Hi, I'd like us to do a conventional fishing reel, the round kind with a revolving spool, for boat and surf anglers who cast a bait out and then winch in strong fish. They want a classic bright-metal look, a right-hand crank, and no line guide, since they lay the line with the thumb. Plan on 5,000 a year. It should sell for about 190 euros, so parts and assembly together can't pass 65.

It has to hold 250 m of 0.6 mm line, never let that line slip behind the spool, and take in at least 500 mm per crank turn when full. With a fish on, it should give line at a pull the angler can change mid-fight, from next to nothing up to 50 N on a full spool. Cranking against that 50 N mustn't take more than 100 N at the handle, and the crank mustn't run back more than an eighth of a turn. For casting, one thumb push of 20 N at most frees the spool, wherever the crank stands. It stays free until he cranks, and is back in gear within one turn. He also needs something to tame overruns, and a sound when line runs out that he can switch off.

It goes on a 22 mm tube reel seat whose hoods take a foot 65 to 80 mm long, with ends up to 18 mm wide and 2 mm thick where the hoods grip, about 7 mm deep. The usual rod clamp must fit too: two square-necked M5 bolts, 36 mm apart across the rod. Keep it under 950 g without line, and the round face of the body, foot and crank aside, within 110 mm across. It lives in salt spray and sand, and the owner must be able to get the spool out for rinsing with one screwdriver.

# The design

**What the fish and the hand ask for**

I size the drive for 60 N of line pull, a fifth over the brief. A full spool carries line to a radius of 27 mm, so the spool sees 60 × 0.027 = 1.62 N m.

1. **Spool: 58 mm across, 16 mm core, 59 mm between flanges at the rim.** Filled to 2 mm below the rim it holds about 117 cm³. At 0.6 × 0.6 mm per strand that is 325 m. It is 6061 aluminium and weighs about 64 g. Brass would weigh 200 g, which puts the 950 g limit at risk and makes the spool harder to start and stop.

2. **Gears: 44 to 13 teeth, module 0.8.** A full spool takes 170 mm per turn, so 500 mm needs at least 2.95:1. With a 59 mm crank, 100 N at the handle allows at most 4.4:1 against 50 N of drag. I choose 3.38:1. At 60 N the crank shaft then carries 5.5 N m, and the knob 93 N.

3. **Spool 6 mm off the body's centre.** The gear axes are 22.8 mm apart and the large gear's tip radius is 18.2 mm. With a central spool the gear would reach 41 mm from the centre, outside an 80 mm cover. Offset, it reaches 35 mm.

**Giving line without thrust on the spool's bearings**

4. **Slip clutch on the crank shaft, set by a star wheel.** The alternative is a lever that presses the spool's end on a friction disc. With a 20 mm mean radius and a friction of 0.15 that takes 1.62 / (0.15 × 0.020) = 540 N, all through the spool's small ball bearings. On the crank shaft, the thrust closes between the shaft's flange and the star's thread.

5. **Four woven carbon discs, 25 mm across.** They need 5.5 / (4 × 0.15 × 0.0097) = about 940 N. One disc would need nearly 3,800 N. Washers keyed to the shaft's flats alternate with the bronze gear and a washer eared into it.

6. **Two DIN 2093 B25 disc springs in series.** They give 800 N at 1.05 mm, which is 1.4 turns of the 0.75 mm thread and about 50 N of line. One spring would halve that travel and make the star touchy.

**Free spool, and back in gear**

7. **The pinion slides; its teeth stay in mesh.** Pulling it out of the gear would take over 6 mm, and only 2.8 mm is free before the head bearing. Instead a slot in the pinion leaves two flats on the spindle, which it overlaps by 1.7 mm. A moulded slide with 26° ramps lifts a yoke 2.5 mm. Latched, the slot clears the flats by almost 0.5 mm.

8. **One ratchet does two jobs.** Twelve teeth stop the crank within 30°. Two of them, opposite each other, are longer and lift the latch when the angler cranks.

**Carrying the loads**

9. **One 5 × 13 × 4 mm ball bearing at each end of the spindle.** The gear pushes the pinion with about 330 N, so the head bearing sits right beside it. The 4.95 mm spindle tip then sees about 200 MPa from that force. It is 420 stainless, hardened at the coupling.

10. **Two bronze bushes for the crank shaft**, one in the mechanism plate and one in the cover. The knob's 93 N acts 64 mm outboard and alone loads the outer bush with about 350 N, or 5.6 MPa.

11. **Frame: two drawn brass rings, three 7 mm pillars and a pressed foot.** A frame milled from one aluminium billet starts as about 400 cm³ of metal, nearly all cut away, on each of 5,000 reels. The 65 euro limit speaks against that. Brass 1.21 mm thick draws well and takes bright chrome. The covers nest in a turned rebate of the rings.

12. **Ring holes of 58.6 mm.** They leave 0.3 mm round the spool: half the line's thickness, yet the spool slides out through the ring.

13. **Casting control.** Two nylon blocks slide out along a bar and rub a drum, harder as speed rises. A tail cap with a rubber pad sets end friction. A sprung tongue on a toothed wheel clicks, and a button lifts it off.

**How 5,000 a year are made**

- Rings, covers and foot: blanked, drawn or formed, pierced, chromed. Each starts as sheet of one thickness, with round corners; the foot's tips are coined thinner.
- Plate, yoke, ratchet, levers, washers, star and arm: stamped, some with holes drilled or reamed after. Flat outlines.
- Spool, shafts, studs, bushes and caps: turned. The gears are also hobbed, so nothing beside the teeth stands above the root circle.
- Slide, sleeve, knob core, knob cap and brake blocks: moulded, with draft. The grip is moulded over the core.
- Friction discs and rubber pad: cut on steel-rule dies.
- Wire springs: coiled or bent from stainless wire.
- Bought: bearings, disc springs, curved washer, clips, O-rings, screws.

**Order of assembly**

1. Stake studs and pillars into the rings; screw on the foot.
2. Build up the tail cover with brake drum, bearing and clicker; fit it.
3. Press the spindle into the spool, add click wheel, brake bar and blocks, and drop the spool in.
4. Stake bush, pins and posts into the plate, and clip the crank shaft in from behind while that side is open. Fit the plate.
5. Add slide, ratchet, pawl, trip lever and springs, then pinion with yoke, gear, drag stack and spacer.
6. Fit the head cover, then its shim and cap, because the star will cover the cap.
7. Add sleeve, star, curved washer, crank, nut and lock plate. Fit the tail cap and set the end float.

**The brief, line by line**

- Bright metal, right-hand crank, no line guide: met, with chromed brass and a polished spool.
- 250 m of line: met, about 325 m.
- Line behind the spool: met, 0.3 mm gap.
- 500 mm per turn: met, 574 mm.
- Drag to 50 N: to be tested; reached by calculation at an assumed friction of 0.15. Next to nothing is met: the star backs off 0.75 mm from where it is drawn, and the springs are slack after 0.3 mm. 60 N takes about 1.8 turns of the star. Near 62 N, at an estimated 1.9 turns, the springs are flat. At 60 N the star is stiff to turn, about 65 N at its tips.
- 100 N at the handle: met, 77 N at 50 N of drag, before friction in gears and bushes.
- Run-back of an eighth turn: met, 30°.
- Thumb push of 20 N: estimated 14 N on a slack line; to be tested.
- Frees wherever the crank stands: **missed**. With a long tooth under the trip lever, about 17° of each turn or 5 %, the slide does not latch. With the crank back against the pawl it does. Before release, the trip lever's solid finger must be changed to give way to a long tooth that stands under it, yet still lift the latch when the angler cranks, and be tried at every crank position. The model still has the solid finger.
- Free until he cranks: to be tried in casting. The slide's undercut step holds the hook, and only a long tooth turning forward lifts it.
- In gear within one turn: met. Half a turn trips the latch, and up to 53° more lets the slot find the flats.
- Overruns and sound: provided; braking to be tested.
- Reel seat and clamp: met. The foot is 76 mm long and has 6 mm square holes 36 mm apart. Its tips are 13.4 mm wide and 1.6 mm thick at the end, and stay within 18 by 2 mm for the last 8 mm.
- 950 g: met by estimate, 800 to 850 g; to be weighed.
- 110 mm across the round face: met, about 97 mm from the thumb button to a star tip on the far side.
- Spool out with one screwdriver: met, three slotted screws at the tail. There are no thumb screws, and the crank side also needs a spanner and a hex key.
- Salt and sand: to be tested. Only the tail cap is sealed by an O-ring; the covers have drain notches and the inside relies on grease.
- 65 euros: not costed; parts and assembly must be priced at 5,000 a year before release. Drawn and stamped sheet, two equal standard bearings and staked joints serve it.

Still open: at full drag the bronze gear's flanks carry an estimated 990 MPa, more than phosphor bronze bears for long. The gear needs a harder metal, chosen by a new sum; wider teeth alone can't do it, as the stress falls only with the square root of the width. A long run heats the closed drag stack; how hot the acetal sleeve gets must be worked out, then measured. Forced backward with an estimated 120 to 145 N at the knob, the plate starts to yield at the pawl pin's hole. It must be made thicker, or the pin's outer end held too.

design.py (build123d, millimetres) builds the pieces and their assembly, and ends with product, the parts list, where each made piece names the folder of its shop programs. Its other words: bodies: what moves as one, the first standing still; joins: how the copies of a body hold; joints: a tree, each at 0 in the pose drawn; flexible: thin and springy; stops: copies that meet at the end of a range; couples: gears, screws, belts and cables; followers: pushed along until they touch; springs: their two ends; order: each copy with the way it comes from, and how far; show: about six seconds of the product at work; stands: false if it is held, hung or bolted down; mounted: what a wall, door or bench holds; carries: the load of its use; yearly: how many are made in a year; spec: the ratings, loads, sizes and flows of such a product. Part 1 of 2:

FILE: design.py
"""Round star-drag multiplier reel. Pieces have z along the spool's axis and x on the line from drive shaft to spool."""
from functools import cache
from itertools import accumulate
from math import acos, atan2, copysign, cos, degrees, pi, radians, sin, sqrt, tan

from build123d import *


# Layout. A level (_Z) is measured from the middle of the spool; angles are seen from the crank side.
AXIS_HEIGHT, GEAR_LINE, FOOT_ANGLE = 55.7, 130, 140
MODULE, GEAR_TEETH, PINION_TEETH, SHIFT, BACKLASH = 0.8, 44, 13, 0.25, 0.06
SPOOL_X = 6
DRIVE_X = SPOOL_X - MODULE * (GEAR_TEETH + PINION_TEETH) / 2
TIGHT, KNURL, SLIP, RUN = 0.02, 0.06, 0.015, 0.05  # fits, on the diameter
FINE, EDGE, LIP, TAP_ROOM = 0.75, 0.3, 0.6, 1.2  # fine pitch, broken edge, height of a staked lip, drilled room under a thread
DIAMOND_PITCH, DIAMOND_DEPTH = 1.1, 0.25  # the knurl of caps and button
COARSE, RELIEF = {2.5: 0.45, 3: 0.5}, 1.1  # pitches; width of the groove behind a fine thread

# Frame and covers
SHELL = 1.21
RING_Z, RING_D, RING_H, RING_CORNER, RING_HOLE = 34, 80.6, 5, 2.2, 58.6
PILLAR_D, PILLAR_R, PILLAR_ANGLES, PILLAR_SPIGOT, PILLAR_LIP = 7, 35.3, (61, 210, 246), 4, 5.3
STUD_D, STUD_R, STUD_ANGLES, STUD_COLLAR, STUD_SPIGOT, STUD_LIP = 4.3, 34.5, (80, 228, 292), 6, 3, 4.4
LAP_D, LAP_H, LAP_PLAY = 79.2, 1.1, 0.1  # the rebate that centres a cover in its ring
COVER_Z = RING_Z + RING_H
COVER_D, COVER_H, COVER_CORNER = 80, 10.5, 2.4
FACE_Z = COVER_Z + COVER_H
INSIDE_Z = FACE_Z - SHELL
HOUSING_Z, HOUSING_R, HOUSING_NOSE_R, HOUSING_CORNER, HOUSING_FOOT, HOUSING_TAPER = 59, 19.6, 10.2, 3.4, 1.2, 4
DRAIN_ANGLE, DRAIN_W, DRAIN_H, DRAIN_R = 130, 12, 3.2, 2.286
SCREW_D, SCREW_HEAD, SCREW_RIM, SCREW_HOLE, SCREW_L, SCREW_THREAD = 2.5, 4.7, 0.4, 3, 6, 5.5  # cover screws

# Foot: x along the rod, y along the spool, z toward the rod
FOOT_T, FOOT_DROP, FOOT_L, FOOT_FLAT, FOOT_BEND = 2.28, 29.5, 76, 15.5, 1.6
GUSSET_ANGLE, GUSSET_BEND, GUSSET_TIP = 55, 3.8, 22  # the fold's angle keeps the tips clear of the spool's rims
TONGUE_ROOT, TONGUE_TIP, TONGUE_RISE = 22, 13.4, 1.3
TONGUE_COIN = 0.64  # share of the thickness that is left toward the tips, 1.6 mm under the seat's hoods
SEAT_R = 11  # 22 mm reel seat
BOW_L, BOW_W, BOW_WAIST, BOW_H, BOW_SLOPE, BOW_CORNER = 50, 22.6, 12.4, 1.2, 40, 4.5
CLAMP_HOLE, CLAMP_CORNER, CLAMP_PITCH = 6, 0.9, 36
FOOT_SCREW_R, FOOT_SCREW_ANGLES, FOOT_LOBE, FOOT_SCREW_HOLE = 35.4, (-36, 0, 36), 2.8, 2.7

# Mechanism plate and what stands on it
PLATE_T, PLATE_D, PLATE_Z, PLATE_HOLE, STUD_HOLE = 1.52, 77.4, 39, 10, 4.7
BACK_Z = PLATE_Z - PLATE_T
STUB_D, STUB_BUSH_Z, STUB_BUSH_D, STUB_SPIGOT, STUB_FLANGE, STUB_FLANGE_T = 7, 34, 9.4, 10.5, 13, 1.2  # the drive shaft's inner bearing
STUB_GROOVE, STUB_CLIP_D, STUB_CLIP_T, STUB_END = 4, 9, 0.7, 1.2  # DIN 6799 4
STUB_CLIP_Z = STUB_BUSH_Z - 0.1 - STUB_CLIP_T
PIN_D, PIN_SEAT, PIN_HEAD, PIN_HEAD_H, PIN_END = 4, 5.4, 7, 1.3, 1
CLIP_GROOVE, CLIP_D, CLIP_T = 3.2, 7, 0.6  # DIN 6799 3.2
POST_Y, POST_D, POST_BASE, POST_SPIGOT, POST_LIP = 16, 4, 5.5, 3, 4.4
PIVOT_Y, PIVOT_CLIP_Z = 22.5, 45.4
PIN_PLACES = [(DRIVE_X, y) for y in (PIVOT_Y, -PIVOT_Y)]
LANCE_X, LANCE_W, LANCE_L = 19.5, 4, 5

# Clutch and anti-reverse
LEVER_T, LEVER_Z, LEVER_HUB, LEVER_BORE = 2.28, PLATE_Z + RUN, 4.3, 4.1
RELEASE_TRAVEL, SLIDE_FRONT, SLIDE_HALF, SLIDE_STEM, SLIDE_GAP = 5.5, 1, 20.8, 10, 6.8
SLIDE_NOTCH = (SLIDE_STEM + 0.5, LEVER_T + 0.5, 0.6)
RAMP_ANGLE, RAMP_Y, RAMP_W = 26, 9.4, 2.4
LATCH_X, LATCH_STEP, LATCH_CAM, LATCH_SPARE, LATCH_UNDERCUT = 2, 1.2, 2.8, 0.4, 0.15  # undercut per mm, so that the load draws the hook in
BUTTON_W, BUTTON_H, BUTTON_T = 16, 8, 3
RETURN_D, RETURN_WIRE, RETURN_L, TUNNEL_W, TUNNEL_WALL = 4, 0.45, 14.5, 4.7, 1.3
YOKE_T, YOKE_Z, YOKE_PLAY, YOKE_EYE, YOKE_NECK, YOKE_BOW = 1.21, 41.45, 0.15, 4.2, (-3.3, 0.5), 6.8
YOKE_SPRING_D, YOKE_SPRING_WIRE = 5.2, 0.35
YOKE_SPRING_L = INSIDE_Z - YOKE_Z - YOKE_T
RATCHET_T, RATCHET_R, RATCHET_ROOT, RATCHET_TEETH, RATCHET_FACE = 1.9, 14.3, 12.5, 12, 221
LUG_R, LUG_TEETH, FINGER_R, FINGER_ANGLE, TRIP_LIFT = 16.9, (1, 7), 14.8, 49, 8.5  # only these two long teeth reach the trip lever's finger
PAWL_SPRING_ANGLE, TRIP_SPRING_ANGLE = -47, -90

# Wire springs: wire, coil radius, turns, level of the first coil, and (length, level of its turned-down end) of the first and the last leg
LEVER_SPRING = (0.6, 2.5, 5, 41.7, (6, BACK_Z + 0.1), (6, LEVER_Z + 0.3))
TRIP_SPRING = (0.9, 2.7, 3, 41.85, (6, BACK_Z + 0.1), (6, LEVER_Z + 0.3))
CLICK_SPRING = (0.8, 3.2, 4, 42, (7, 39.7), (12, None))
COIL_GAP, WIRE_PLAY = 0.05, 0.4

# Drive and drag
SHAFT_D, SHAFT_FLATS, SHAFT_FLANGE, SHAFT_FLANGE_T, KEY_D, KEY_FLATS = 12, 9, 19, 0.7, 16, 12.4
NECK_D, NECK_FLATS, NECK_L, NUT_THREAD, SHAFT_END_Z, STAR_THREAD_L = 10, 7, 4.1, 8, 77, 7
DISC_D, DISC_BORE, DISC_T, WASHER_T, EAR_T, EAR_W, EAR_R = 25, SHAFT_D + 0.3, 0.8, 1.52, 0.91, 4, 14.6
GEAR_W, GEAR_H, GEAR_RIM, GEAR_WEB, GEAR_RECESS, EAR_DEPTH = 6.5, 7.9, 32, 3, 25.6, 2.4
RATCHET_Z = LEVER_Z + SHAFT_FLANGE_T
GEAR_Z = RATCHET_Z + RATCHET_T + DISC_T
STACK = list(accumulate((GEAR_Z + GEAR_WEB, DISC_T, WASHER_T, DISC_T, EAR_T, DISC_T, WASHER_T)))  # disc, keyed, disc, eared, disc, keyed, springs
CONE_D, CONE_BORE, CONE_T, CONE_H, CONE_Z = 25, 12.2, 0.9, 1.45, STACK[-1]  # DIN 2093 B25, 1.6 high when free
SPACER_D, SPACER_Z = 15, CONE_Z + 2 * CONE_H + WASHER_T
PINION_Z, PINION_END_Z, PINION_COLLAR, PINION_GROOVE, PINION_SLOT, PINION_SLOT_H = 37.7, 49, 8.6, 7, 5.4, 2.1

# Star and crank
SLEEVE_D, SLEEVE_H, CRANK_BUSH_D = 22.4, 4, 18.6
SLEEVE_WEB, SLEEVE_BORE, CRANK_BUSH_H, CRANK_BUSH_SPIGOT = 1.2, 19.2, 2.4, 17.4
BOW_WASHER_D, BOW_WASHER_T = 20, 0.25
STAR_Z, STAR_T, STAR_R, STAR_HUB, STAR_ROOT, STAR_TIP, STAR_ANGLE = 65, 2.66, 31.5, 13, 11, 6.4, 26
ARM_Z, ARM_T, ARM_HUB, ARM_END, CRANK_R, WEIGHT_R, CRANK_ANGLE = 68.8, 4.76, 9, 7, 59, 55.5, -126
ARM_TOP_Z = ARM_Z + ARM_T
NUT_D, NUT_H, NUT_FLATS, NUT_SKIRT, NUT_FLOOR = 11, 6.5, 12, (1.1, 2.7), 0.8
LOCK_T, LOCK_R, LOCK_SCREW_X, LOCK_ANGLE = 0.76, 8.7, -11.5, 7.5
WEIGHT_D, WEIGHT_TOP, WEIGHT_H, WEIGHT_SPIGOT, FLARE = 22.4, 20.6, 10, 5, 0.7
COLLAR_D, COLLAR_H, RIVET_D, RIVET_BORE, RIVET_DEPTH, RIVET_WASHER_T = 13.2, 2, 8, 5, 1.5, 2.4
JOURNAL_ROOT, JOURNAL_D, JOURNAL_L, JOURNAL_PLAY, KNOB_THREAD, KNOB_FLOAT = 8.2, 6, 32, 0.2, 6.5, 0.3

# Knob: z from the collar, x along the head
KNOB_ANGLE, KNOB_NECK_H, STEM_D, STEM_TOP_D, STEM_BLEND = 45, 3, 13.4, 14.8, 2.5
KNOB_ROWS = ((0, 30, 65.5, 9.5), (9, 30.6, 64.8, 9.4), (18, 32.6, 62.8, 8.8), (27, 35.6, 59.6, 7.8), (34, 38.2, 56.4, 6.6),
             (38, 39.8, 54.4, 5.4), (40.2, 41.4, 52.8, 3.8), (41.2, 44, 50.2, 1.7))  # x, near edge, far edge, half thickness
DIMPLES = ((32.5, 49, 4), (26, 53.8, 2.2), (24.5, 44.8, 2.4), (19.5, 51.2, 2.2), (13, 55.6, 2), (15.5, 42.8, 2.2))  # x, z, radius
CORE_D, CORE_L, CORE_BORE, BLADE_L, BLADE_T = 11, 61, 7.6, 70, 3
KNOB_SEAT, KNOB_CAP_D, KNOB_CAP_H, KNOB_CAP_WALL = 9.6, 9.9, 4, 1.4
KNOB_MIDDLE, RIB_T, RIBS = 47.5, 2.2, ((9, 20, 6), (15, 19, 5.7), (21, 16, 5.2), (27, 12, 4.5))  # x, length, height

# Spool, brake, caps and clicker
SPOOL_D, SPOOL_ARBOR, SPOOL_HALF, SPOOL_CONE, SPOOL_BACK, SPOOL_RIM, SPOOL_END = 58, 16, 29.5, 3, 30.8, 1, 35
BEARING_BORE, BEARING_D, BEARING_W, BEARING_LAND, HEAD_BEARING_Z, TAIL_BEARING_Z = 5, 13, 4, 11.4, 51.8, 47.3  # ball bearing 695
SPINDLE_D, SPINDLE_FLATS, SPINDLE_FLATS_Z, SPINDLE_ENDS, FLOAT, KNURL_END_Z = 7, 5.1, (37.2, 39.4), (-59, 56.1), 0.4, -18
DRUM_D, DRUM_BORE, DRUM_Z, DRUM_LEAD = 32.4, 30, 42.2, 0.8
BAR_D, BAR_L, BAR_Z, BAR_HEAD, BLOCK_D, BLOCK_L, BLOCK_EYE = 2, 23.6, 44.3, 2.9, 5, 6, 2.5
BOSS_D, BOSS_Z, BOSS_THREAD_Z, BOSS_END_Z, CAP_THREAD = 16, 53, 59.5, 60.6, 14
ORING_GROOVE, ORING_BORE, ORING_Z, ORING_W = 13, 14.7, 55, 1.5
CAP_D, CAP_SKIRT, CAP_Z, CAP_KNURL_Z, CAP_END_Z, CAP_FLOOR = 17.2, 16.6, 53.7, 57, 62.4, 1.1
SHIM_D, SHIM_T, PAD_D, PAD_T, PAD_BORE = 7, 0.3, 6.5, 2, 7.6
BUSH_D, BUSH_SHOULDER, BUSH_SPIGOT, BUSH_LIP, PLUG_D, PLUG_PITCH, PLUG_RELIEF = 15.4, 12.4, 10.5, 11.7, 8, 0.5, 0.8
HEAD_CAP_D, HEAD_CAP_H, HEAD_CAP_Z = 12.6, 1.6, HOUSING_Z + LIP
CLICK_ANGLE, CLICK_D, CLICK_H = 151, 6.8, 5
CLICK_POST_R, CLICK_ARM, CLICK_TRAVEL = 22.5, 15, 7  # from the spool's axis to the post, and square to that on to the button and along its slot
CLICK_STEM, CLICK_GROOVE, CLICK_RING_H, CLICK_POST_D = 3, 2.3, 1.05, 5
WHEEL_R, WHEEL_ROOT, WHEEL_TEETH, WHEEL_T, WHEEL_Z = 16, 14.2, 20, 1.9, 39.5
CAM_Z, CAM_D, CAM_FOOT, CAM_FOOT_T, NOSE_ANGLE, CLICK_DETENT = 39, 5, 17, 1.2, 228, 0.4

CUT = Mode.SUBTRACT


def polar(r, angle, x=0, y=0):
    return x + r * cos(radians(angle)), y + r * sin(radians(angle))


def rod(d, z0, z1, at=(0, 0), mode=Mode.ADD):
    with Locations((*at, (z0 + z1) / 2)):
        Cylinder(d / 2, abs(z1 - z0), mode=mode)


def cone(d0, z0, d1, z1, at=(0, 0), mode=Mode.ADD):
    with Locations((*at, (z0 + z1) / 2)):
        Cone(d0 / 2, d1 / 2, z1 - z0, mode=mode)


def rims(piece, *circles):
    """The round edges with these (diameter, z)."""
    return [e for e in piece.edges().filter_by(GeomType.CIRCLE) for d, z in circles
            if abs(2 * e.radius - d) < 1e-3 and abs(e.arc_center.Z - z) < 1e-3]


def corners(sketch, *points):
    return [sketch.vertices().sort_by_distance((*p, 0))[0] for p in points]


def outline(*points, mode=Mode.ADD):
    """A polygon; a third number rounds that corner."""
    with BuildSketch(mode=Mode.PRIVATE) as s:
        turn = sum(a[0] * b[1] - a[1] * b[0] for a, b in zip(points, points[1:] + points[:1]))
        Polygon(*[p[:2] for p in points][::1 if turn > 0 else -1], align=None)
        for p in points:
            if len(p) == 3:
                fillet(corners(s, p[:2]), p[2])
    add(s.sketch, mode=mode)


def link(xa, ra, xb, rb):
    """Two circles on the x axis and the tangents between them."""
    angle = degrees(acos((ra - rb) / (xb - xa)))
    outline(polar(ra, angle, xa), polar(ra, -angle, xa), polar(rb, -angle, xb), polar(rb, angle, xb))
    for x, r in ((xa, ra), (xb, rb)):
        with Locations((x, 0)):
            Circle(r)


def double_d(d, flats, mode=CUT):
    with BuildSketch(mode=Mode.PRIVATE) as s:
        Circle(d / 2)
        Rectangle(2 * d, flats, mode=Mode.INTERSECT)
    add(s.sketch, mode=mode)


def mill_flats(flats, z0, z1):
    with Locations(*[(0, side * (flats / 2 + 2), (z0 + z1) / 2) for side in (1, -1)]):
        Box(20, 4, z1 - z0, mode=CUT)


def stake(spigot, lip, z, way, staked, bore=0):
    """The lip at the end of a spigot, or the length of spigot that it is formed from."""
    length = LIP if staked else LIP * (lip**2 - bore**2) / (spigot**2 - bore**2)
    rod(lip if staked else spigot, z, z + way * length)


def flare(spigot, z, way, staked, bore=0):
    """The upper (way 1) or lower end of a spigot, spread into a countersink, or the length that it is spread from."""
    wide = spigot + 2 * FLARE
    if not staked:
        rod(spigot, z, z + way * FLARE * (wide**2 + wide * spigot - 2 * spigot**2) / 3 / (spigot**2 - bore**2))
    elif way > 0:
        cone(spigot, z - FLARE, wide, z)
    else:
        cone(wide, z, spigot, z + FLARE)


def tapped(d, z, depth):
    """A blind thread from the face at z downward, and the drilled room under it."""
    core, floor = d - COARSE[d], z - depth - TAP_ROOM
    rod(d, z - depth, z, mode=CUT)
    rod(core, floor, z, mode=CUT)
    cone(0, floor - 0.3 * core, core, floor, mode=CUT)
    cone(d, z - EDGE, d + 2 * EDGE, z, mode=CUT)


def diamond_knurl(d, z0, z1):
    """V grooves that lean 30 degrees each way."""
    side = 2 * DIAMOND_DEPTH
    for lean in (30, -30):
        with Locations((0, 0, (z0 + z1) / 2)), PolarLocations(d / 2 + side / sqrt(2) - DIAMOND_DEPTH, round(pi * d / DIAMOND_PITCH), lean / 20):
            Box(side, side, (z1 - z0) / cos(radians(30)) + side, rotation=(lean, 0, 45), mode=CUT)


def disc(d, bore, t):
    with BuildPart() as p:
        rod(d, 0, t)
        if bore:
            rod(bore, 0, t, mode=CUT)
    return p.part


def gear_radii(teeth, shift):
    return MODULE * (teeth / 2 + shift - 1.25), MODULE * (teeth / 2 + shift + 1)


def involute_gear(teeth, shift):
    """Outline of a 20 degree spur gear, with a gap on +x."""  # each flank is one arc through its involute
    (root, tip), pressure = gear_radii(teeth, shift), radians(20)
    base = MODULE * teeth / 2 * cos(pressure)

    def flank(r, middle, side):
        roll = acos(min(base / r, 1))
        half = radians(90 / teeth) + (2 * shift * tan(pressure) - BACKLASH / MODULE) / teeth + tan(pressure) - pressure - tan(roll) + roll
        return polar(r, middle + side * degrees(half))

    with BuildSketch(mode=Mode.PRIVATE) as s:
        with BuildLine():
            for k in range(teeth):
                middle = 360 * (k + 0.5) / teeth
                for side in (-1, 1):
                    ThreePointArc(*[flank(r, middle, side) for r in (root, (root + tip) / 2, tip)])
                Line(flank(tip, middle, -1), flank(tip, middle, 1))
                Line(flank(root, middle, 1), flank(root, middle + 360 / teeth, -1))
        make_face()
    return s.sketch


# Frame

def ring_form(inset, past=0):
    """The drawn ring's outside (inset 0) or inside."""
    with BuildPart() as p:
        rod(RING_D - 2 * inset, inset, RING_H + past)
        fillet(p.edges().sort_by(Axis.Z)[0], RING_CORNER - inset)
    return p.part


def ring_holes(hand):
    """(diameter, centre); hand is 1 on the crank side and -1 on the other."""
    return [(RING_HOLE, (SPOOL_X, 0)),
            *[(PILLAR_SPIGOT + 0.1, polar(PILLAR_R, hand * a)) for a in PILLAR_ANGLES],
            *[(STUD_SPIGOT + 0.1, polar(STUD_R, hand * a)) for a in STUD_ANGLES],
            *[(FOOT_SCREW_HOLE, polar(FOOT_SCREW_R, hand * (FOOT_ANGLE + a))) for a in FOOT_SCREW_ANGLES]]


def make_head_ring(hand=1):
    with BuildPart() as p:
        add(ring_form(0))
        add(ring_form(SHELL), mode=CUT)
        rod(LAP_D, RING_H - LAP_H - LAP_PLAY, RING_H, mode=CUT)
        for d, at in ring_holes(hand) if hand else ():
            rod(d, 0, SHELL, at, CUT)
    return p.part


def make_tail_ring():
    return make_head_ring(-1)


def make_pillar(staked=True):
    with BuildPart() as p:
        rod(PILLAR_D, -RING_Z, RING_Z)
        rod(PILLAR_SPIGOT, -RING_Z - SHELL, RING_Z + SHELL)
        for way in (1, -1):
            stake(PILLAR_SPIGOT, PILLAR_LIP, way * (RING_Z + SHELL), way, staked)
    return p.part


def make_stud(staked=True):
    top = INSIDE_Z - RING_Z
    with BuildPart() as p:
        rod(STUD_SPIGOT, 0, SHELL)
        rod(STUD_COLLAR, SHELL, BACK_Z - RING_Z)
        rod(STUD_D, SHELL, top)
        chamfer(rims(p, (STUD_D, top)), 0.2)
        stake(STUD_SPIGOT, STUD_LIP, 0, -1, staked)
        tapped(SCREW_D, top, SCREW_THREAD)
    return p.part


def foot_screws():
    """Centres in the end flange, as (x, z)."""
    return [polar(FOOT_SCREW_R, 90 + a, 0, -FOOT_DROP) for a in FOOT_SCREW_ANGLES]


@cache
def foot_form(offset):
    """All that lies on the rod's side of the sheet's near face (offset 0) or far face."""
    reach, slope = FOOT_L / 2 + 2, tan(radians(GUSSET_ANGLE))
    knee = FOOT_FLAT + (GUSSET_BEND - offset) * tan(radians(GUSSET_ANGLE / 2))
    low = -offset - (reach - knee) * slope
    with BuildPart() as tongue:  # flat at the root, hollowed to the reel seat at the tip
        for x, half, rise, r, t in ((FOOT_FLAT, TONGUE_ROOT / 2 + 0.5, 0, 0, offset), (24, 10.5, TONGUE_RISE, 2 * SEAT_R, offset),
                                    (reach + 1, 8, TONGUE_RISE, SEAT_R, TONGUE_COIN * offset)):
            sag = r + t - sqrt((r + t) ** 2 - half**2) if r else 0
            with BuildSketch(Plane.YZ.offset(x)):
                with BuildLine():
                    ends = [(side * half, rise - t + sag) for side in (-1, 1)]
                    if r:
                        ThreePointArc(ends[0], (0, rise - t), ends[1])
                    else:
                        Line(*ends)
                    Polyline(ends[1], (half, -50), (-half, -50), ends[0])
                make_face()
        loft(ruled=True)
    with BuildPart() as p:
        with BuildSketch(Plane.XZ):
            bend = GUSSET_BEND - offset
            outline((-reach, low), (-knee, -offset, bend), (knee, -offset, bend), (reach, low), (reach, 15), (-reach, 15))
        extrude(amount=RING_Z - FOOT_T + offset, both=True)
        fillet([e for side in (0, -1) for e in p.faces().sort_by(Axis.Y)[side].edges()
                if e.center().Z < 1 and abs(e.center().X) < reach - 1], FOOT_BEND + offset)
        add([tongue.part, tongue.part.rotate(Axis.Z, 180)], mode=CUT)
        with BuildSketch(Plane.XY.offset(-offset)):  # bow-tie stiffener
            inset = offset * tan(radians(BOW_SLOPE / 2))
            x, y, waist, r = BOW_W / 2 - 1.2 * inset, BOW_L / 2 - inset, BOW_WAIST / 2 - inset, BOW_CORNER - inset
            outline((x, y, r), (-x, y, r), (-waist, 0, 2 + inset), (-x, -y, r), (x, -y, r), (waist, 0, 2 + inset))
        extrude(amount=BOW_H, taper=90 - BOW_SLOPE, mode=CUT)
        for z, r in ((0, 1 + offset), (BOW_H, 1 + FOOT_T - offset)):
            fillet([e for e in p.edges().filter_by_position(Axis.Z, z - offset - 0.01, z - offset + 0.01)
                    if abs(e.center().X) < x and abs(e.center().Y) < y + 0.1], r)
    return p.part

def foot_plan():
    end, lobe = RING_Z + 1, foot_screws()[0][0] + FOOT_LOBE + 1
    quarter = [(FOOT_L / 2, TONGUE_TIP / 2, 2), (FOOT_FLAT - 0.2, TONGUE_ROOT / 2), (FOOT_FLAT - 0.2, TONGUE_ROOT / 2 + 1),
               (GUSSET_TIP, RING_Z - FOOT_T - FOOT_BEND), (lobe, RING_Z - FOOT_T - FOOT_BEND), (lobe, end)]
    half = quarter + [(-x, *rest) for x, *rest in quarter[::-1]]
    with BuildSketch() as s:
        outline(*half, *[(-x, -y, *r) for x, y, *r in half])
    return s.sketch

def foot_flange():
    """Outline of an end flange, as (x, z)."""
    (x, z), (_, apex), _ = foot_screws()
    tip = -(GUSSET_TIP - FOOT_FLAT - GUSSET_BEND * tan(radians(GUSSET_ANGLE / 2))) * tan(radians(GUSSET_ANGLE))
    side = [(GUSSET_TIP, tip - 6), (GUSSET_TIP, tip), (x + FOOT_LOBE, z - 1, 3), (x + FOOT_LOBE, z + FOOT_LOBE + 1.2, 0.4)]
    return [*side, (0, apex + FOOT_LOBE + 0.2, 8), *[(-u, *rest) for u, *rest in side[::-1]]]


def make_foot():
    with BuildPart() as p:
        add(foot_form(FOOT_T))
        add(foot_form(0), mode=CUT)
        extrude(foot_plan(), amount=30, both=True, mode=Mode.INTERSECT)
        with BuildSketch(Plane.XZ.offset(RING_Z - 4), Plane.XZ.offset(-RING_Z - 1)):
            Rectangle(FOOT_L, FOOT_L)
            outline(*foot_flange(), mode=CUT)
            with Locations(*foot_screws()):
                Circle(SCREW_D / 2)
        extrude(amount=5, mode=CUT)
        with BuildSketch():
            with GridLocations(0, CLAMP_PITCH, 1, 2):
                RectangleRounded(CLAMP_HOLE, CLAMP_HOLE, CLAMP_CORNER)
        extrude(amount=5, both=True, mode=CUT)
    return p.part


@cache
def cover_form(inset, housing, past=0):
    """The drawn cover's outside (inset 0) or inside."""
    with BuildPart() as p:
        rod(COVER_D - 2 * inset, -LAP_H - past, COVER_H - inset)
        fillet(p.edges().sort_by(Axis.Z)[-1], COVER_CORNER - inset)
        if housing:
            with BuildSketch(Plane.XY.offset(COVER_H - inset)):
                wall = inset * tan(radians(45 - HOUSING_TAPER / 2))
                link(DRIVE_X, HOUSING_R - wall, SPOOL_X, HOUSING_NOSE_R - wall)
            extrude(amount=HOUSING_Z - FACE_Z, taper=HOUSING_TAPER)
            fillet(p.faces().sort_by(Axis.Z)[-1].edges(), HOUSING_CORNER - inset)
            face = p.faces().filter_by(Plane.XY).sort_by(Axis.Z)[1]
            fillet(face.inner_wires()[0].edges(), HOUSING_FOOT + inset)
    return p.part


def cover_screws(hand):
    return [polar(STUD_R, hand * a) for a in STUD_ANGLES] + [(SPOOL_X, y) for y in (POST_Y, -POST_Y) if hand > 0]


def notch(angle, width, height, r):
    with BuildSketch(Plane.YZ.rotated((0, 0, angle)).offset(COVER_D / 2 - 4), mode=Mode.PRIVATE) as s:
        with Locations((0, -LAP_H)):
            RectangleRounded(width, 2 * (height + LAP_H), r)
    extrude(s.sketch, amount=5, mode=CUT)


def cover_shell(housing):
    with BuildPart() as p:
        add(cover_form(0, housing))
        add(cover_form(SHELL, housing), mode=CUT)
        add(Pos(0, 0, -LAP_H) * disc(COVER_D + 1, LAP_D - LAP_PLAY, LAP_H), mode=CUT)
    return p.part


def cover(hand):
    with BuildPart() as p:
        add(cover_shell(hand > 0))
        with Locations(*[(*at, COVER_H) for at in cover_screws(hand)]):
            CounterSinkHole(SCREW_HOLE / 2, SCREW_HEAD / 2, 2 * SHELL, 90)
        notch(hand * DRAIN_ANGLE, DRAIN_W, DRAIN_H, DRAIN_R)
    return p.part


def make_head_cover():
    with BuildPart() as p:
        add(cover(1))
        notch(0, *SLIDE_NOTCH)
        rod(BUSH_SPIGOT, COVER_H, HOUSING_Z, (SPOOL_X, 0), CUT)
        rod(CRANK_BUSH_SPIGOT, COVER_H, HOUSING_Z, (DRIVE_X, 0), CUT)
    return p.part


def click_post():
    """The clicker's place on the tail cover: on its post, with x toward the spool's axis and y along the slot."""
    return Pos(SPOOL_X, 0) * Rot(0, 0, -CLICK_ANGLE - degrees(atan2(CLICK_ARM, -CLICK_POST_R))) * Pos(-CLICK_POST_R, 0)


def click_slot():
    return [(click_post() * Pos(0, y)).position for y in (CLICK_ARM + 0.1, CLICK_ARM + CLICK_TRAVEL - 0.1)]


def make_tail_cover():
    a, b = click_slot()
    with BuildPart() as p:
        add(cover(-1))
        rod(BOSS_D, 0, COVER_H, (SPOOL_X, 0), CUT)
        with Locations(click_post() * Pos(0, 0, COVER_H)):
            CounterSinkHole(POST_SPIGOT / 2, POST_SPIGOT / 2 + FLARE, 2 * SHELL, 90)
        with BuildSketch():
            SlotCenterPoint((a + b) / 2, b, CLICK_STEM + 0.2)
        extrude(amount=COVER_H, mode=CUT)
    return p.part


# Mechanism plate

def spring_hole(spring, angle, side):
    """(diameter, centre) of the hole for a wire spring's end, from its pin: side -1 the first leg, 1 the last."""
    wire, r, _, _, *legs = spring
    return wire + WIRE_PLAY, polar(legs[side > 0][0], angle + side * 90, *polar(r, angle))


def plate_holes():
    """Punched, drilled and countersunk holes, as (diameter, centre)."""
    punched = [(PLATE_HOLE, (SPOOL_X, 0)), *[(POST_SPIGOT + 0.1, (SPOOL_X, y)) for y in (POST_Y, -POST_Y)], *[(STUD_HOLE, polar(STUD_R, a)) for a in STUD_ANGLES]]
    ends = spring_hole(TRIP_SPRING, TRIP_SPRING_ANGLE + TRIP_LIFT, -1), spring_hole(LEVER_SPRING, PAWL_SPRING_ANGLE, -1)
    drilled = [(d, (x0 + x, y0 + y)) for (x0, y0), (d, (x, y)) in zip(PIN_PLACES, ends)]
    return punched, drilled, [(STUB_SPIGOT, (DRIVE_X, 0)), *[(PIN_SEAT, at) for at in PIN_PLACES]]


def make_mechanism_plate():
    punched, drilled, seats = plate_holes()
    with BuildPart() as p:
        rod(PLATE_D, 0, PLATE_T)
        for d, at in punched + drilled:
            rod(d, 0, PLATE_T, at, CUT)
        for d, at in seats:
            with Locations((*at, PLATE_T)):
                CounterSinkHole(d / 2, d / 2 + FLARE, PLATE_T, 90)
        with Locations((LANCE_X, 0, 0)):  # lanced abutment of the return spring
            Box(LANCE_L, LANCE_W, PLATE_T, align=(Align.MAX, Align.CENTER, Align.MIN), mode=CUT)
        with BuildSketch(Plane.XZ):
            x0, x1, top = LANCE_X - PLATE_T / 2, LANCE_X + PLATE_T / 2, PLATE_T / 2 + LANCE_L
            outline((x0, 0, PLATE_T / 2), (x1, 0), (x1, top), (x0, top))
        extrude(amount=LANCE_W / 2, both=True)
    return p.part


def make_plate_bush(staked=True):
    """The drive shaft's inner bearing, staked flush into the plate from behind."""
    low = STUB_BUSH_Z - BACK_Z
    with BuildPart() as p:
        rod(STUB_BUSH_D, low, 0)
        rod(STUB_FLANGE, -STUB_FLANGE_T, 0)
        rod(STUB_SPIGOT - SLIP, 0, PLATE_T)
        flare(STUB_SPIGOT - SLIP, PLATE_T, 1, staked, STUB_D)
        rod(STUB_D, low, 2 * PLATE_T, mode=CUT)
    return p.part


def make_pivot_pin(staked=True):
    """Goes through the plate from behind; its shoulder is staked flush into the countersink."""
    groove = PIVOT_CLIP_Z - BACK_Z
    end = groove + CLIP_T + 0.05 + PIN_END
    with BuildPart() as p:
        rod(PIN_HEAD, -PIN_HEAD_H, 0)
        rod(PIN_SEAT - SLIP, 0, PLATE_T)
        flare(PIN_SEAT - SLIP, PLATE_T, 1, staked, PIN_D - RUN)
        rod(PIN_D - RUN, 0, groove)
        rod(CLIP_GROOVE, groove, end)
        rod(PIN_D - RUN, end - PIN_END, end)
        fillet(rims(p, (PIN_HEAD, -PIN_HEAD_H), (PIN_D - RUN, end)), EDGE)
    return p.part


def make_yoke_post(staked=True):
    top = INSIDE_Z - BACK_Z
    with BuildPart() as p:
        rod(POST_SPIGOT, 0, PLATE_T)
        rod(POST_BASE, PLATE_T, YOKE_Z - BACK_Z)
        rod(POST_D, PLATE_T, top)
        stake(POST_SPIGOT, POST_LIP, 0, -1, staked)
        tapped(SCREW_D, top, SCREW_THREAD)
    return p.part


# Clutch and anti-reverse

def spring_tunnel():
    with BuildPart() as p:
        with BuildSketch():
            with Locations((LANCE_X + PLATE_T / 2 + RETURN_L + 0.08, 0)):
                Rectangle(RETURN_L + RELEASE_TRAVEL, TUNNEL_W, align=(Align.MAX, Align.CENTER))
        extrude(amount=TUNNEL_W, taper=1)
    return p.part


def make_release_slide():
    step, stem, end = LATCH_X + RELEASE_TRAVEL - LATCH_SPARE, SLIDE_STEM / 2, COVER_D / 2 + RELEASE_TRAVEL + 0.5
    back, fork = SPOOL_X + RELEASE_TRAVEL + 6, SPOOL_X + RELEASE_TRAVEL + SLIDE_GAP
    seat = LANCE_X + PLATE_T / 2 + RETURN_L
    with BuildPart() as p:
        with BuildSketch():
            outline((SLIDE_FRONT, -SLIDE_HALF, 1), (back, -SLIDE_HALF, 3), (28, -stem, 4), (end, -stem), (end, stem), (28, stem, 4),
                    (back, SLIDE_HALF, 3), (step, SLIDE_HALF), (step + LATCH_UNDERCUT * LATCH_STEP, SLIDE_HALF + LATCH_STEP),
                    (LATCH_X + 0.3, SLIDE_HALF + LATCH_CAM), (SLIDE_FRONT, SLIDE_HALF + LATCH_CAM, 0.5), (SLIDE_FRONT, POST_Y), (5.2, SLIDE_GAP), (fork, SLIDE_GAP, 6.5),
                    (fork, -SLIDE_GAP, 6.5), (5.2, -SLIDE_GAP), (SLIDE_FRONT, -POST_Y))
            with Locations(*[(SPOOL_X + RELEASE_TRAVEL / 2, y) for y in (POST_Y, -POST_Y)]):
                SlotOverall(POST_BASE + RELEASE_TRAVEL, POST_BASE + 0.2, mode=CUT)
        extrude(amount=LEVER_T)
        foot, run = SPOOL_X + YOKE_NECK[1] + 0.1, RELEASE_TRAVEL + 0.2
        with BuildSketch(*[Plane.XZ.offset(y) for y in (RAMP_Y, -RAMP_Y)]):  # ramps under the yoke
            top = LEVER_T + run * tan(radians(RAMP_ANGLE))
            outline((foot, LEVER_T), (foot + run + 1.5, LEVER_T), (foot + run + 1, top), (foot + run, top))
        extrude(amount=RAMP_W / 2, both=True)
        with BuildSketch():  # tunnel of the return spring
            outline(*[(x, side * (TUNNEL_W / 2 + TUNNEL_WALL)) for x, side in ((fork + 1, -1), (seat + 1.6, -1), (seat + 1.6, 1), (fork + 1, 1))])
        extrude(amount=TUNNEL_W + TUNNEL_WALL, taper=1)
        add(spring_tunnel(), mode=CUT)
        with BuildSketch():  # thumb button
            with Locations((end + BUTTON_T / 2 - 0.2, 0)):
                RectangleRounded(BUTTON_T, BUTTON_W, 1.2)
        extrude(amount=BUTTON_H, taper=1)
        fillet(p.faces().sort_by(Axis.Z)[-1].edges(), 0.8)
    return p.part


def make_yoke():
    (front, back), eye = YOKE_NECK, POST_Y - YOKE_EYE
    with BuildPart() as p:
        with BuildSketch():
            half = [(YOKE_BOW, YOKE_BOW, 4.5), (back, YOKE_BOW, 0.7), (back, eye, 0.7), (YOKE_EYE, eye, 2.5), (YOKE_EYE, POST_Y + YOKE_EYE, 4),
                    (-YOKE_EYE, POST_Y + YOKE_EYE, 4), (-YOKE_EYE, eye, 2), (front, YOKE_BOW, 2),
                    (front, PINION_GROOVE / 2 + 0.1, 0.7), (PINION_GROOVE / 2 + 0.1, PINION_GROOVE / 2 + 0.1, PINION_GROOVE / 2)]
            outline(*half, *[(x, -y, r) for x, y, r in half[::-1]])
            with GridLocations(0, 2 * POST_Y, 1, 2):
                Circle(POST_D / 2 + 0.1, mode=CUT)
        extrude(amount=YOKE_T)
    return p.part


def make_return_spring():
    return disc(RETURN_D, RETURN_D - 2 * RETURN_WIRE, RETURN_L)  # the coil's envelope


def make_yoke_spring():
    return disc(YOKE_SPRING_D, YOKE_SPRING_D - 2 * YOKE_SPRING_WIRE, YOKE_SPRING_L)  # the coil's envelope


def make_ratchet():
    with BuildPart() as p:
        with BuildSketch():
            points = []
            for k in range(RATCHET_TEETH):
                face = RATCHET_FACE - CRANK_ANGLE + 360 * k / RATCHET_TEETH
                tip = [(*polar(LUG_R, face), 0.4)] if k in LUG_TEETH else [polar(RATCHET_R, face - 3), polar(RATCHET_R, face)]
                points += [polar(RATCHET_ROOT, face - 15), *tip, polar(RATCHET_ROOT, face)]
            outline(*points)
            double_d(KEY_D + 0.05, KEY_FLATS + 0.1)
        extrude(amount=RATCHET_T)
    return p.part


def lever(points, t, hole):
    with BuildPart() as p:
        with BuildSketch():
            outline(*points)
            Circle(LEVER_BORE / 2, mode=CUT)
            with Locations(hole[1]):
                Circle(hole[0] / 2, mode=CUT)
        extrude(amount=t)
    return p.part


def make_pawl():
    """Hollowed behind its tip, so that it seats with a long tooth under it."""
    tip = [polar(r, RATCHET_FACE + 1.5, 0, PIVOT_Y) for r in (RATCHET_ROOT + 0.02, RATCHET_R + 2.4)]
    return lever([tip[0], (*tip[1], 0.6), (-12.6, 4.9, 5), (-4.2, -0.3, 2), (-2.2, -LEVER_HUB, 2.5), (LEVER_HUB, -LEVER_HUB, 4), (9.4, 1, 1.5), (8, 4.4, 1.5),
                  (-1.5, 5.7, 4), (-6.2, 6.8, 3)], LEVER_T, spring_hole(LEVER_SPRING, PAWL_SPRING_ANGLE, 1))


def make_trip_lever():
    """Drawn with its hook down behind the slide's step, and its finger just clear of the short ratchet teeth."""
    x, y = LATCH_X - DRIVE_X, SLIDE_HALF - PIVOT_Y
    finger = lambda r, turn: polar(r, FINGER_ANGLE + turn, 0, -PIVOT_Y)
    return lever([(-LEVER_HUB, LEVER_HUB, 4), (-LEVER_HUB, -LEVER_HUB, 4), (5.2, -5.4, 2), (*finger(FINGER_R - 0.4, 0), 0.4),
                  (*finger(FINGER_R + 4, 7), 1.5), (10.5, y + 3.3, 1.2), (x + 2.3 * LATCH_UNDERCUT, y + 2.3, 0.4),
                  (x, y), (x + 1.4, y), (x + 3.4, LEVER_HUB + 0.4, 2)], LEVER_T, spring_hole(TRIP_SPRING, TRIP_SPRING_ANGLE, 1))


def spring_legs(spring):
    """The corners of each leg, from the coil to its tip."""
    wire, r, turns, z, first, last = spring
    return [[(r, 0, level), (r, side * length, level), *[(r, side * length, end)] * bool(end)]
            for side, level, (length, end) in ((-1, z, first), (1, z + turns * (wire + COIL_GAP), last))]


def wire_spring(spring):
    (wire, r, *_), legs = spring, spring_legs(spring)
    low, high = legs[0][0][2] - wire / 2 - 0.01, legs[1][0][2] + wire / 2 + 0.01
    with BuildPart() as p:
        rod(2 * r + wire + 0.02, low, high)  # the coil's envelope
        rod(2 * r - wire - 0.02, low, high, mode=CUT)
        for leg in legs:
            with BuildLine():
                FilletPolyline(*leg, radius=1.5 * wire) if len(leg) > 2 else Line(*leg)
            with BuildSketch(Plane(leg[0], z_dir=(0, 1, 0))):
                Circle(wire / 2)
            sweep()
    return p.part


def make_lever_spring():
    return wire_spring(LEVER_SPRING)


def make_trip_spring():
    return wire_spring(TRIP_SPRING)


# Drive and drag

def shaft_flats():
    """(across, from, to) for ratchet, drag washers and arm; the gear runs on the round between the first two."""
    return [(across, a - LEVER_Z, b - LEVER_Z) for across, a, b in (
        (KEY_FLATS, RATCHET_Z, RATCHET_Z + RATCHET_T - 0.1), (SHAFT_FLATS, STACK[0] + 0.1, ARM_Z), (NECK_FLATS, ARM_Z, SHAFT_END_Z))]


def make_drive_shaft(finished=True):
    (_, _, key), _, (_, shoulder, end) = shaft_flats()
    major, groove = SHAFT_D if finished else SHAFT_D - RUN, STUB_CLIP_Z - LEVER_Z
    low = groove - 0.05 - STUB_END
    with BuildPart() as p:
        rod(STUB_D - RUN, low, low + STUB_END)
        rod(STUB_GROOVE, low, 0)
        rod(STUB_D - RUN, groove + STUB_CLIP_T, 0)
        rod(SHAFT_FLANGE, 0, SHAFT_FLANGE_T)
        rod(KEY_D, 0, key)
        rod(SHAFT_D - RUN, 0, shoulder)
        rod(major, shoulder - STAR_THREAD_L, shoulder)
        rod(NECK_D, shoulder, shoulder + NECK_L)
        rod(NUT_THREAD - RELIEF, shoulder, end)
        rod(NUT_THREAD, shoulder + NECK_L + RELIEF, end)
        chamfer(rims(p, (NUT_THREAD, end), (major, shoulder), (STUB_D - RUN, low)), EDGE)
        for flats in shaft_flats() if finished else ():
            mill_flats(*flats)
    return p.part


def make_main_gear(cut=True):
    with BuildPart() as p:
        rod(GEAR_RIM, 0, GEAR_H)
        if cut:
            extrude(involute_gear(GEAR_TEETH, -SHIFT), amount=GEAR_W)
            with BuildSketch(Plane.XY.offset(GEAR_H)):
                RectangleRounded(2 * EAR_R + 0.6, EAR_W + 0.2, 1.3)
            extrude(amount=-EAR_DEPTH, mode=CUT)
        else:
            rod(2 * gear_radii(GEAR_TEETH, -SHIFT)[1], 0, GEAR_W)
        rod(GEAR_RECESS, GEAR_WEB, GEAR_H, mode=CUT)
        rod(SHAFT_D, 0, GEAR_H, mode=CUT)
    return p.part


def make_pinion(cut=True):
    groove, teeth, end = YOKE_Z - YOKE_PLAY - PINION_Z, YOKE_Z + YOKE_T + YOKE_PLAY - PINION_Z, PINION_END_Z - PINION_Z
    with BuildPart() as p:
        rod(PINION_COLLAR, 0, groove)
        rod(PINION_GROOVE, groove, teeth)
        if cut:
            extrude(Pos(0, 0, teeth) * involute_gear(PINION_TEETH, SHIFT), amount=end - teeth)
            Box(2 * PINION_COLLAR, PINION_SLOT, 2 * PINION_SLOT_H, mode=CUT)
        else:
            rod(2 * gear_radii(PINION_TEETH, SHIFT)[1], teeth, end)
        rod(BEARING_BORE, 0, end, mode=CUT)
    return p.part


def make_friction_disc():
    return disc(DISC_D, DISC_BORE, DISC_T)  # woven carbon drag cloth, centred by the drive shaft


def make_keyed_washer():
    with BuildPart() as p:
        with BuildSketch():
            Circle(DISC_D / 2)
            double_d(SHAFT_D + 0.1, SHAFT_FLATS + 0.15)
        extrude(amount=WASHER_T)
    return p.part

def make_eared_washer():
    with BuildPart() as p:
        with BuildSketch():
            Circle(DISC_D / 2)
            RectangleRounded(2 * EAR_R, EAR_W, 1.1)
            Circle(SHAFT_D / 2 + 0.3, mode=CUT)
        extrude(amount=EAR_T)
    return p.part

def make_spacer(keyed=True):
    """Passes the star's thrust to the drag, and is the drive shaft's outer journal."""
    top = STAR_Z - SLEEVE_WEB - SPACER_Z
    with BuildPart() as p:
        with BuildSketch():
            Circle((SPACER_D - RUN) / 2)
            if keyed:
                double_d(SHAFT_D + 0.05, SHAFT_FLATS + 0.1)
        extrude(amount=top)
        chamfer(rims(p, (SPACER_D - RUN, 0), (SPACER_D - RUN, top)), 0.2)
    return p.part


def make_crank_bush(staked=True):
    """The drive shaft's outer bearing; its lip is staked under the cover."""
    with BuildPart() as p:
        rod(CRANK_BUSH_D, 0, CRANK_BUSH_H)
        chamfer(rims(p, (CRANK_BUSH_D, CRANK_BUSH_H)), EDGE)
        rod(CRANK_BUSH_SPIGOT - SLIP, -SHELL, 0)
        stake(CRANK_BUSH_SPIGOT - SLIP, CRANK_BUSH_D, -SHELL, -1, staked, SPACER_D)
        rod(SPACER_D, -2 * SHELL, CRANK_BUSH_H, mode=CUT)
    return p.part


def sleeve_bore():
    with BuildPart() as p:
        cone(SLEEVE_BORE + 0.1, 0, SLEEVE_BORE, SLEEVE_H - SLEEVE_WEB)
        fillet(rims(p, (SLEEVE_BORE, SLEEVE_H - SLEEVE_WEB)), 0.3)
        with BuildSketch():
            double_d(SHAFT_D + 0.2, SHAFT_FLATS + 0.2, Mode.ADD)
        extrude(amount=SLEEVE_H)
    return p.part


def make_sleeve():
    """Turns with the shaft and sinks with the star; its skirt passes over the crank bush."""
    with BuildPart() as p:
        cone(SLEEVE_D, 0, SLEEVE_D - 0.15, SLEEVE_H)
        fillet(rims(p, (SLEEVE_D - 0.15, SLEEVE_H)), 0.5)
        add(sleeve_bore(), mode=CUT)
    return p.part


def make_star():
    with BuildPart() as p:
        with BuildSketch():
            valley = STAR_ROOT / 2 / sin(radians(36))
            outline(*[corner for a in range(0, 360, 72) for corner in (
                (*polar(STAR_TIP / 2, a - 90, *polar(STAR_R, a)), 2.2), (*polar(STAR_TIP / 2, a + 90, *polar(STAR_R, a)), 2.2),
                (*polar(valley, a + 36), STAR_HUB / 2 + 2))])
            Circle(SHAFT_D / 2, mode=CUT)
        extrude(amount=STAR_T)
    return p.part


# Crank

def make_arm():
    with BuildPart() as p:
        with BuildSketch():
            link(0, ARM_HUB, CRANK_R, ARM_END)
            link(-WEIGHT_R, ARM_END, 0, ARM_HUB)
            double_d(NECK_D + 0.05, NECK_FLATS + 0.1)
        extrude(amount=ARM_T)
        for d, x in ((RIVET_D + 0.1, CRANK_R), (WEIGHT_SPIGOT + 0.1, -WEIGHT_R), (SCREW_D, LOCK_SCREW_X)):
            rod(d, 0, ARM_T, (x, 0), CUT)
        cone(WEIGHT_SPIGOT + 2 * FLARE, 0, WEIGHT_SPIGOT, FLARE, (-WEIGHT_R, 0), CUT)
    return p.part


def make_crank_nut(hexagon=True):
    wide = NUT_FLATS / cos(radians(30))
    with BuildPart() as p:
        rod(wide, 0, NUT_SKIRT[0])
        cone(wide, NUT_SKIRT[0], NUT_D, NUT_SKIRT[1])
        rod(NUT_D, 0, NUT_H)
        fillet(rims(p, (NUT_D, NUT_H)), 0.8)
        if hexagon:
            with BuildSketch():
                RegularPolygon(NUT_FLATS / 2 - 0.02, 6, major_radius=False, rotation=30)
            extrude(amount=NUT_H, mode=Mode.INTERSECT)
        rod(NUT_THREAD - FINE, 0, NUT_H - NUT_FLOOR, mode=CUT)
        rod(NUT_THREAD, 0, NUT_H - NUT_FLOOR - TAP_ROOM, mode=CUT)
    return p.part


def make_lock_plate():
    with BuildPart() as p:
        with BuildSketch():
            link(LOCK_SCREW_X, 3.2, 0, LOCK_R)
            for a in (0, 30):  # twelve points, and twelve more places when turned over
                RegularPolygon(NUT_FLATS / 2 + 0.08, 6, major_radius=False, rotation=a + LOCK_ANGLE, mode=CUT)
            with Locations((LOCK_SCREW_X, 0)):
                Circle(FOOT_SCREW_HOLE / 2, mode=CUT)
        extrude(amount=LOCK_T)
    return p.part


def make_counterweight(staked=True):
    with BuildPart() as p:
        rod(WEIGHT_D, 0, 1)
        cone(WEIGHT_D, 1, WEIGHT_TOP, WEIGHT_H)
        fillet(rims(p, (WEIGHT_D, 0), (WEIGHT_TOP, WEIGHT_H)), 0.9)
        rod(WEIGHT_SPIGOT, -ARM_T, 0)
        flare(WEIGHT_SPIGOT, -ARM_T, -1, staked)
    return p.part


def make_knob_spindle(staked=True):
    low, top = -ARM_T - RIVET_WASHER_T, COLLAR_H + JOURNAL_L
    with BuildPart() as p:
        rod(COLLAR_D, 0, COLLAR_H)
        chamfer(rims(p, (COLLAR_D, 0), (COLLAR_D, COLLAR_H)), 0.2)
        cone(JOURNAL_ROOT - JOURNAL_PLAY, COLLAR_H, JOURNAL_D - JOURNAL_PLAY, top)
        chamfer(rims(p, (JOURNAL_D - JOURNAL_PLAY, top)), EDGE)
        rod(RIVET_D, low, 0)
        flare(RIVET_D, low, -1, staked, RIVET_BORE)
        rod(RIVET_BORE, low - 2, low + RIVET_DEPTH, mode=CUT)
        cone(RIVET_BORE, low + RIVET_DEPTH, 0, low + RIVET_DEPTH + 0.3 * RIVET_BORE, mode=CUT)
        tapped(3, top, KNOB_THREAD)
    return p.part


def make_rivet_washer():
    with BuildPart() as p:
        rod(COLLAR_D, 0, RIVET_WASHER_T)
        chamfer(rims(p, (COLLAR_D, 0)), 0.5)
        rod(RIVET_D + 0.1, 0, RIVET_WASHER_T, mode=CUT)
        cone(RIVET_D + 2 * FLARE, 0, RIVET_D, FLARE, mode=CUT)
    return p.part


def knob_bore(end):
    """The room for spindle, screw and cap."""
    with BuildPart() as p:
        cone(JOURNAL_ROOT, 0, JOURNAL_D, JOURNAL_L)
        cone(CORE_BORE, JOURNAL_L - KNOB_FLOAT, CORE_BORE + (CORE_L - JOURNAL_L + KNOB_FLOAT) / 50, CORE_L)
        cone(KNOB_SEAT, CORE_L, KNOB_SEAT + (end - CORE_L) / 50, end)
    return p.part


@cache
def knob_skeleton():
    with BuildPart() as p:
        rod(STEM_D, 0, KNOB_NECK_H)
        rod(CORE_D, 0, CORE_L)
        with BuildSketch(Plane.XZ):
            half = [(10, 35, 3), (BLADE_L / 2, 43, 2), (BLADE_L / 2, 51, 2), (14, CORE_L - 1.5, 3)]
            outline(*half, *[(-x, z, r) for x, z, r in half[::-1]])
        extrude(amount=BLADE_T / 2, both=True)
        for x, length, height in RIBS:  # keep the rubber evenly thick
            with BuildSketch(Plane.XZ):
                with Locations((x, KNOB_MIDDLE), (-x, KNOB_MIDDLE)):
                    Rectangle(RIB_T, length)
            extrude(amount=height, both=True, taper=1.5)
    return p.part


def make_knob_core():
    with BuildPart() as p:
        add(knob_skeleton())
        add(knob_bore(CORE_L + 10), mode=CUT)
    return p.part


@cache
def knob_skin():
    def section(x, z0, z1, half):
        full = lambda v: copysign(abs(v) ** 0.85, v)
        points = [(x, half * full(c), (z0 + z1) / 2 + (z1 - z0) / 2 * full(s)) for c, s in (polar(1, a) for a in range(0, 360, 30))]
        return Face(Wire([Edge.make_spline([Vector(q) for q in points], periodic=True, parameters=list(range(13)))]))

    with BuildPart() as p:
        loft([section(*row) for row in [(-x, *rest) for x, *rest in KNOB_ROWS[:0:-1]] + list(KNOB_ROWS)])
        head = p.part
        for x, z, r in DIMPLES:
            for end, side in ((1, 1), (1, -1), (-1, 1), (-1, -1)):
                at, normal = max(head.find_intersection_points(Axis((end * x, 0, z), (0, 1, 0))), key=lambda hit: side * hit[0].Y)
                with Locations(at + normal * (1.5 * r - 0.25 * r ** 0.9)):
                    Sphere(1.5 * r, rotation=(0, 0, 90 * side), mode=CUT)
        cone(STEM_D, KNOB_NECK_H, STEM_TOP_D + 0.5, KNOB_ROWS[0][1] + 9)
        fillet([e for e in p.edges(Select.NEW) if e.center().Z > 20], STEM_BLEND)
    return p.part


def make_knob_cap():
    """Closes the bore over the screw: it seats on the core, and the rubber grips it."""
    bore = KNOB_CAP_D - 2 * KNOB_CAP_WALL
    with BuildPart() as p:
        cone(KNOB_CAP_D, 0, KNOB_CAP_D - 0.08, KNOB_CAP_H)
        fillet(rims(p, (KNOB_CAP_D - 0.08, KNOB_CAP_H)), 1)
        cone(bore, 0, bore - 0.1, KNOB_CAP_H - KNOB_CAP_WALL, mode=CUT)
    return p.part


def make_knob_grip():
    with BuildPart() as p:
        add(knob_skin())
        add([knob_skeleton(), knob_bore(CORE_L + 10)], mode=CUT)
    return p.part


# Spool, brake, caps and clicker

def make_spool():
    r, inner = SPOOL_D / 2, SPOOL_HALF - SPOOL_CONE
    half = [(SPOOL_ARBOR / 2, inner, 3.5), (r, SPOOL_HALF, 0.6), (r, SPOOL_END), (r - SPOOL_RIM, SPOOL_END),
            (r - SPOOL_RIM, SPOOL_BACK, 0.5), (SPINDLE_D / 2, SPOOL_BACK)]
    with BuildPart() as p:
        with BuildSketch(Plane.XZ):
            outline(*half, *[(x, -z, *rest) for x, z, *rest in half[::-1]])
        revolve(axis=Axis.Z)
    return p.part


def make_spindle(finished=True):
    """Runs in one ball bearing at each end; the pinion slides on its tip, close to the head bearing."""
    (tail, head), (_, shoulder), journal = SPINDLE_ENDS, SPINDLE_FLATS_Z, BEARING_BORE - SLIP
    tip = BEARING_BORE - RUN if finished else journal
    with BuildPart() as p:
        rod(journal, tail, 0)
        rod(SPINDLE_D - SLIP, FLOAT - TAIL_BEARING_Z, shoulder)
        rod(SPINDLE_D + KNURL, -WHEEL_Z - WHEEL_T, KNURL_END_Z)
        rod(tip, shoulder, head)
        rod(journal, HEAD_BEARING_Z, head)
        chamfer(rims(p, (journal, tail), (journal, head), (SPINDLE_D - SLIP, shoulder)), EDGE)
        fillet(rims(p, (tip, shoulder)), EDGE)
        if finished:
            mill_flats(SPINDLE_FLATS, SPINDLE_FLATS_Z[0], shoulder + EDGE)
            with Locations((0, 0, -BAR_Z)):
                Cylinder(BAR_D / 2 - TIGHT / 2, 2 * SPINDLE_D, rotation=(90, 0, 0), mode=CUT)
    return p.part


def make_brake_bar(staked=True):
    """Its ends are upset once the blocks are on, and keep them."""
    with BuildPart() as p:
        rod(BAR_D, -BAR_L / 2, BAR_L / 2)
        for way in (1, -1):
            stake(BAR_D, BAR_HEAD, way * BAR_L / 2, way, staked)
    return p.part


def block_bore():
    with BuildPart() as p:
        rod(BAR_D + 0.2, 0, BLOCK_L)
        rod(BAR_HEAD + 0.4, BLOCK_EYE, BLOCK_L)
    return p.part


def make_brake_block():
    with BuildPart() as p:
        cone(BLOCK_D - 0.15, 0, BLOCK_D, BLOCK_L)
        add(block_bore(), mode=CUT)
    return p.part


def make_click_wheel():
    with BuildPart() as p:
        with BuildSketch():
            outline(*[(*polar(r, 360 * (k + part) / WHEEL_TEETH), 0.6) for k in range(WHEEL_TEETH) for r, part in ((WHEEL_R + 0.2, 0), (WHEEL_ROOT, 0.5))])
            Circle(SPINDLE_D / 2, mode=CUT)
        extrude(amount=WHEEL_T)
    return p.part


def click_spring_angle():
    """At which the spring's straight leg lies on the brake drum."""
    wire, r, *_ = CLICK_SPRING
    return -degrees(acos((DRUM_D / 2 + r + wire / 2) / CLICK_POST_R))
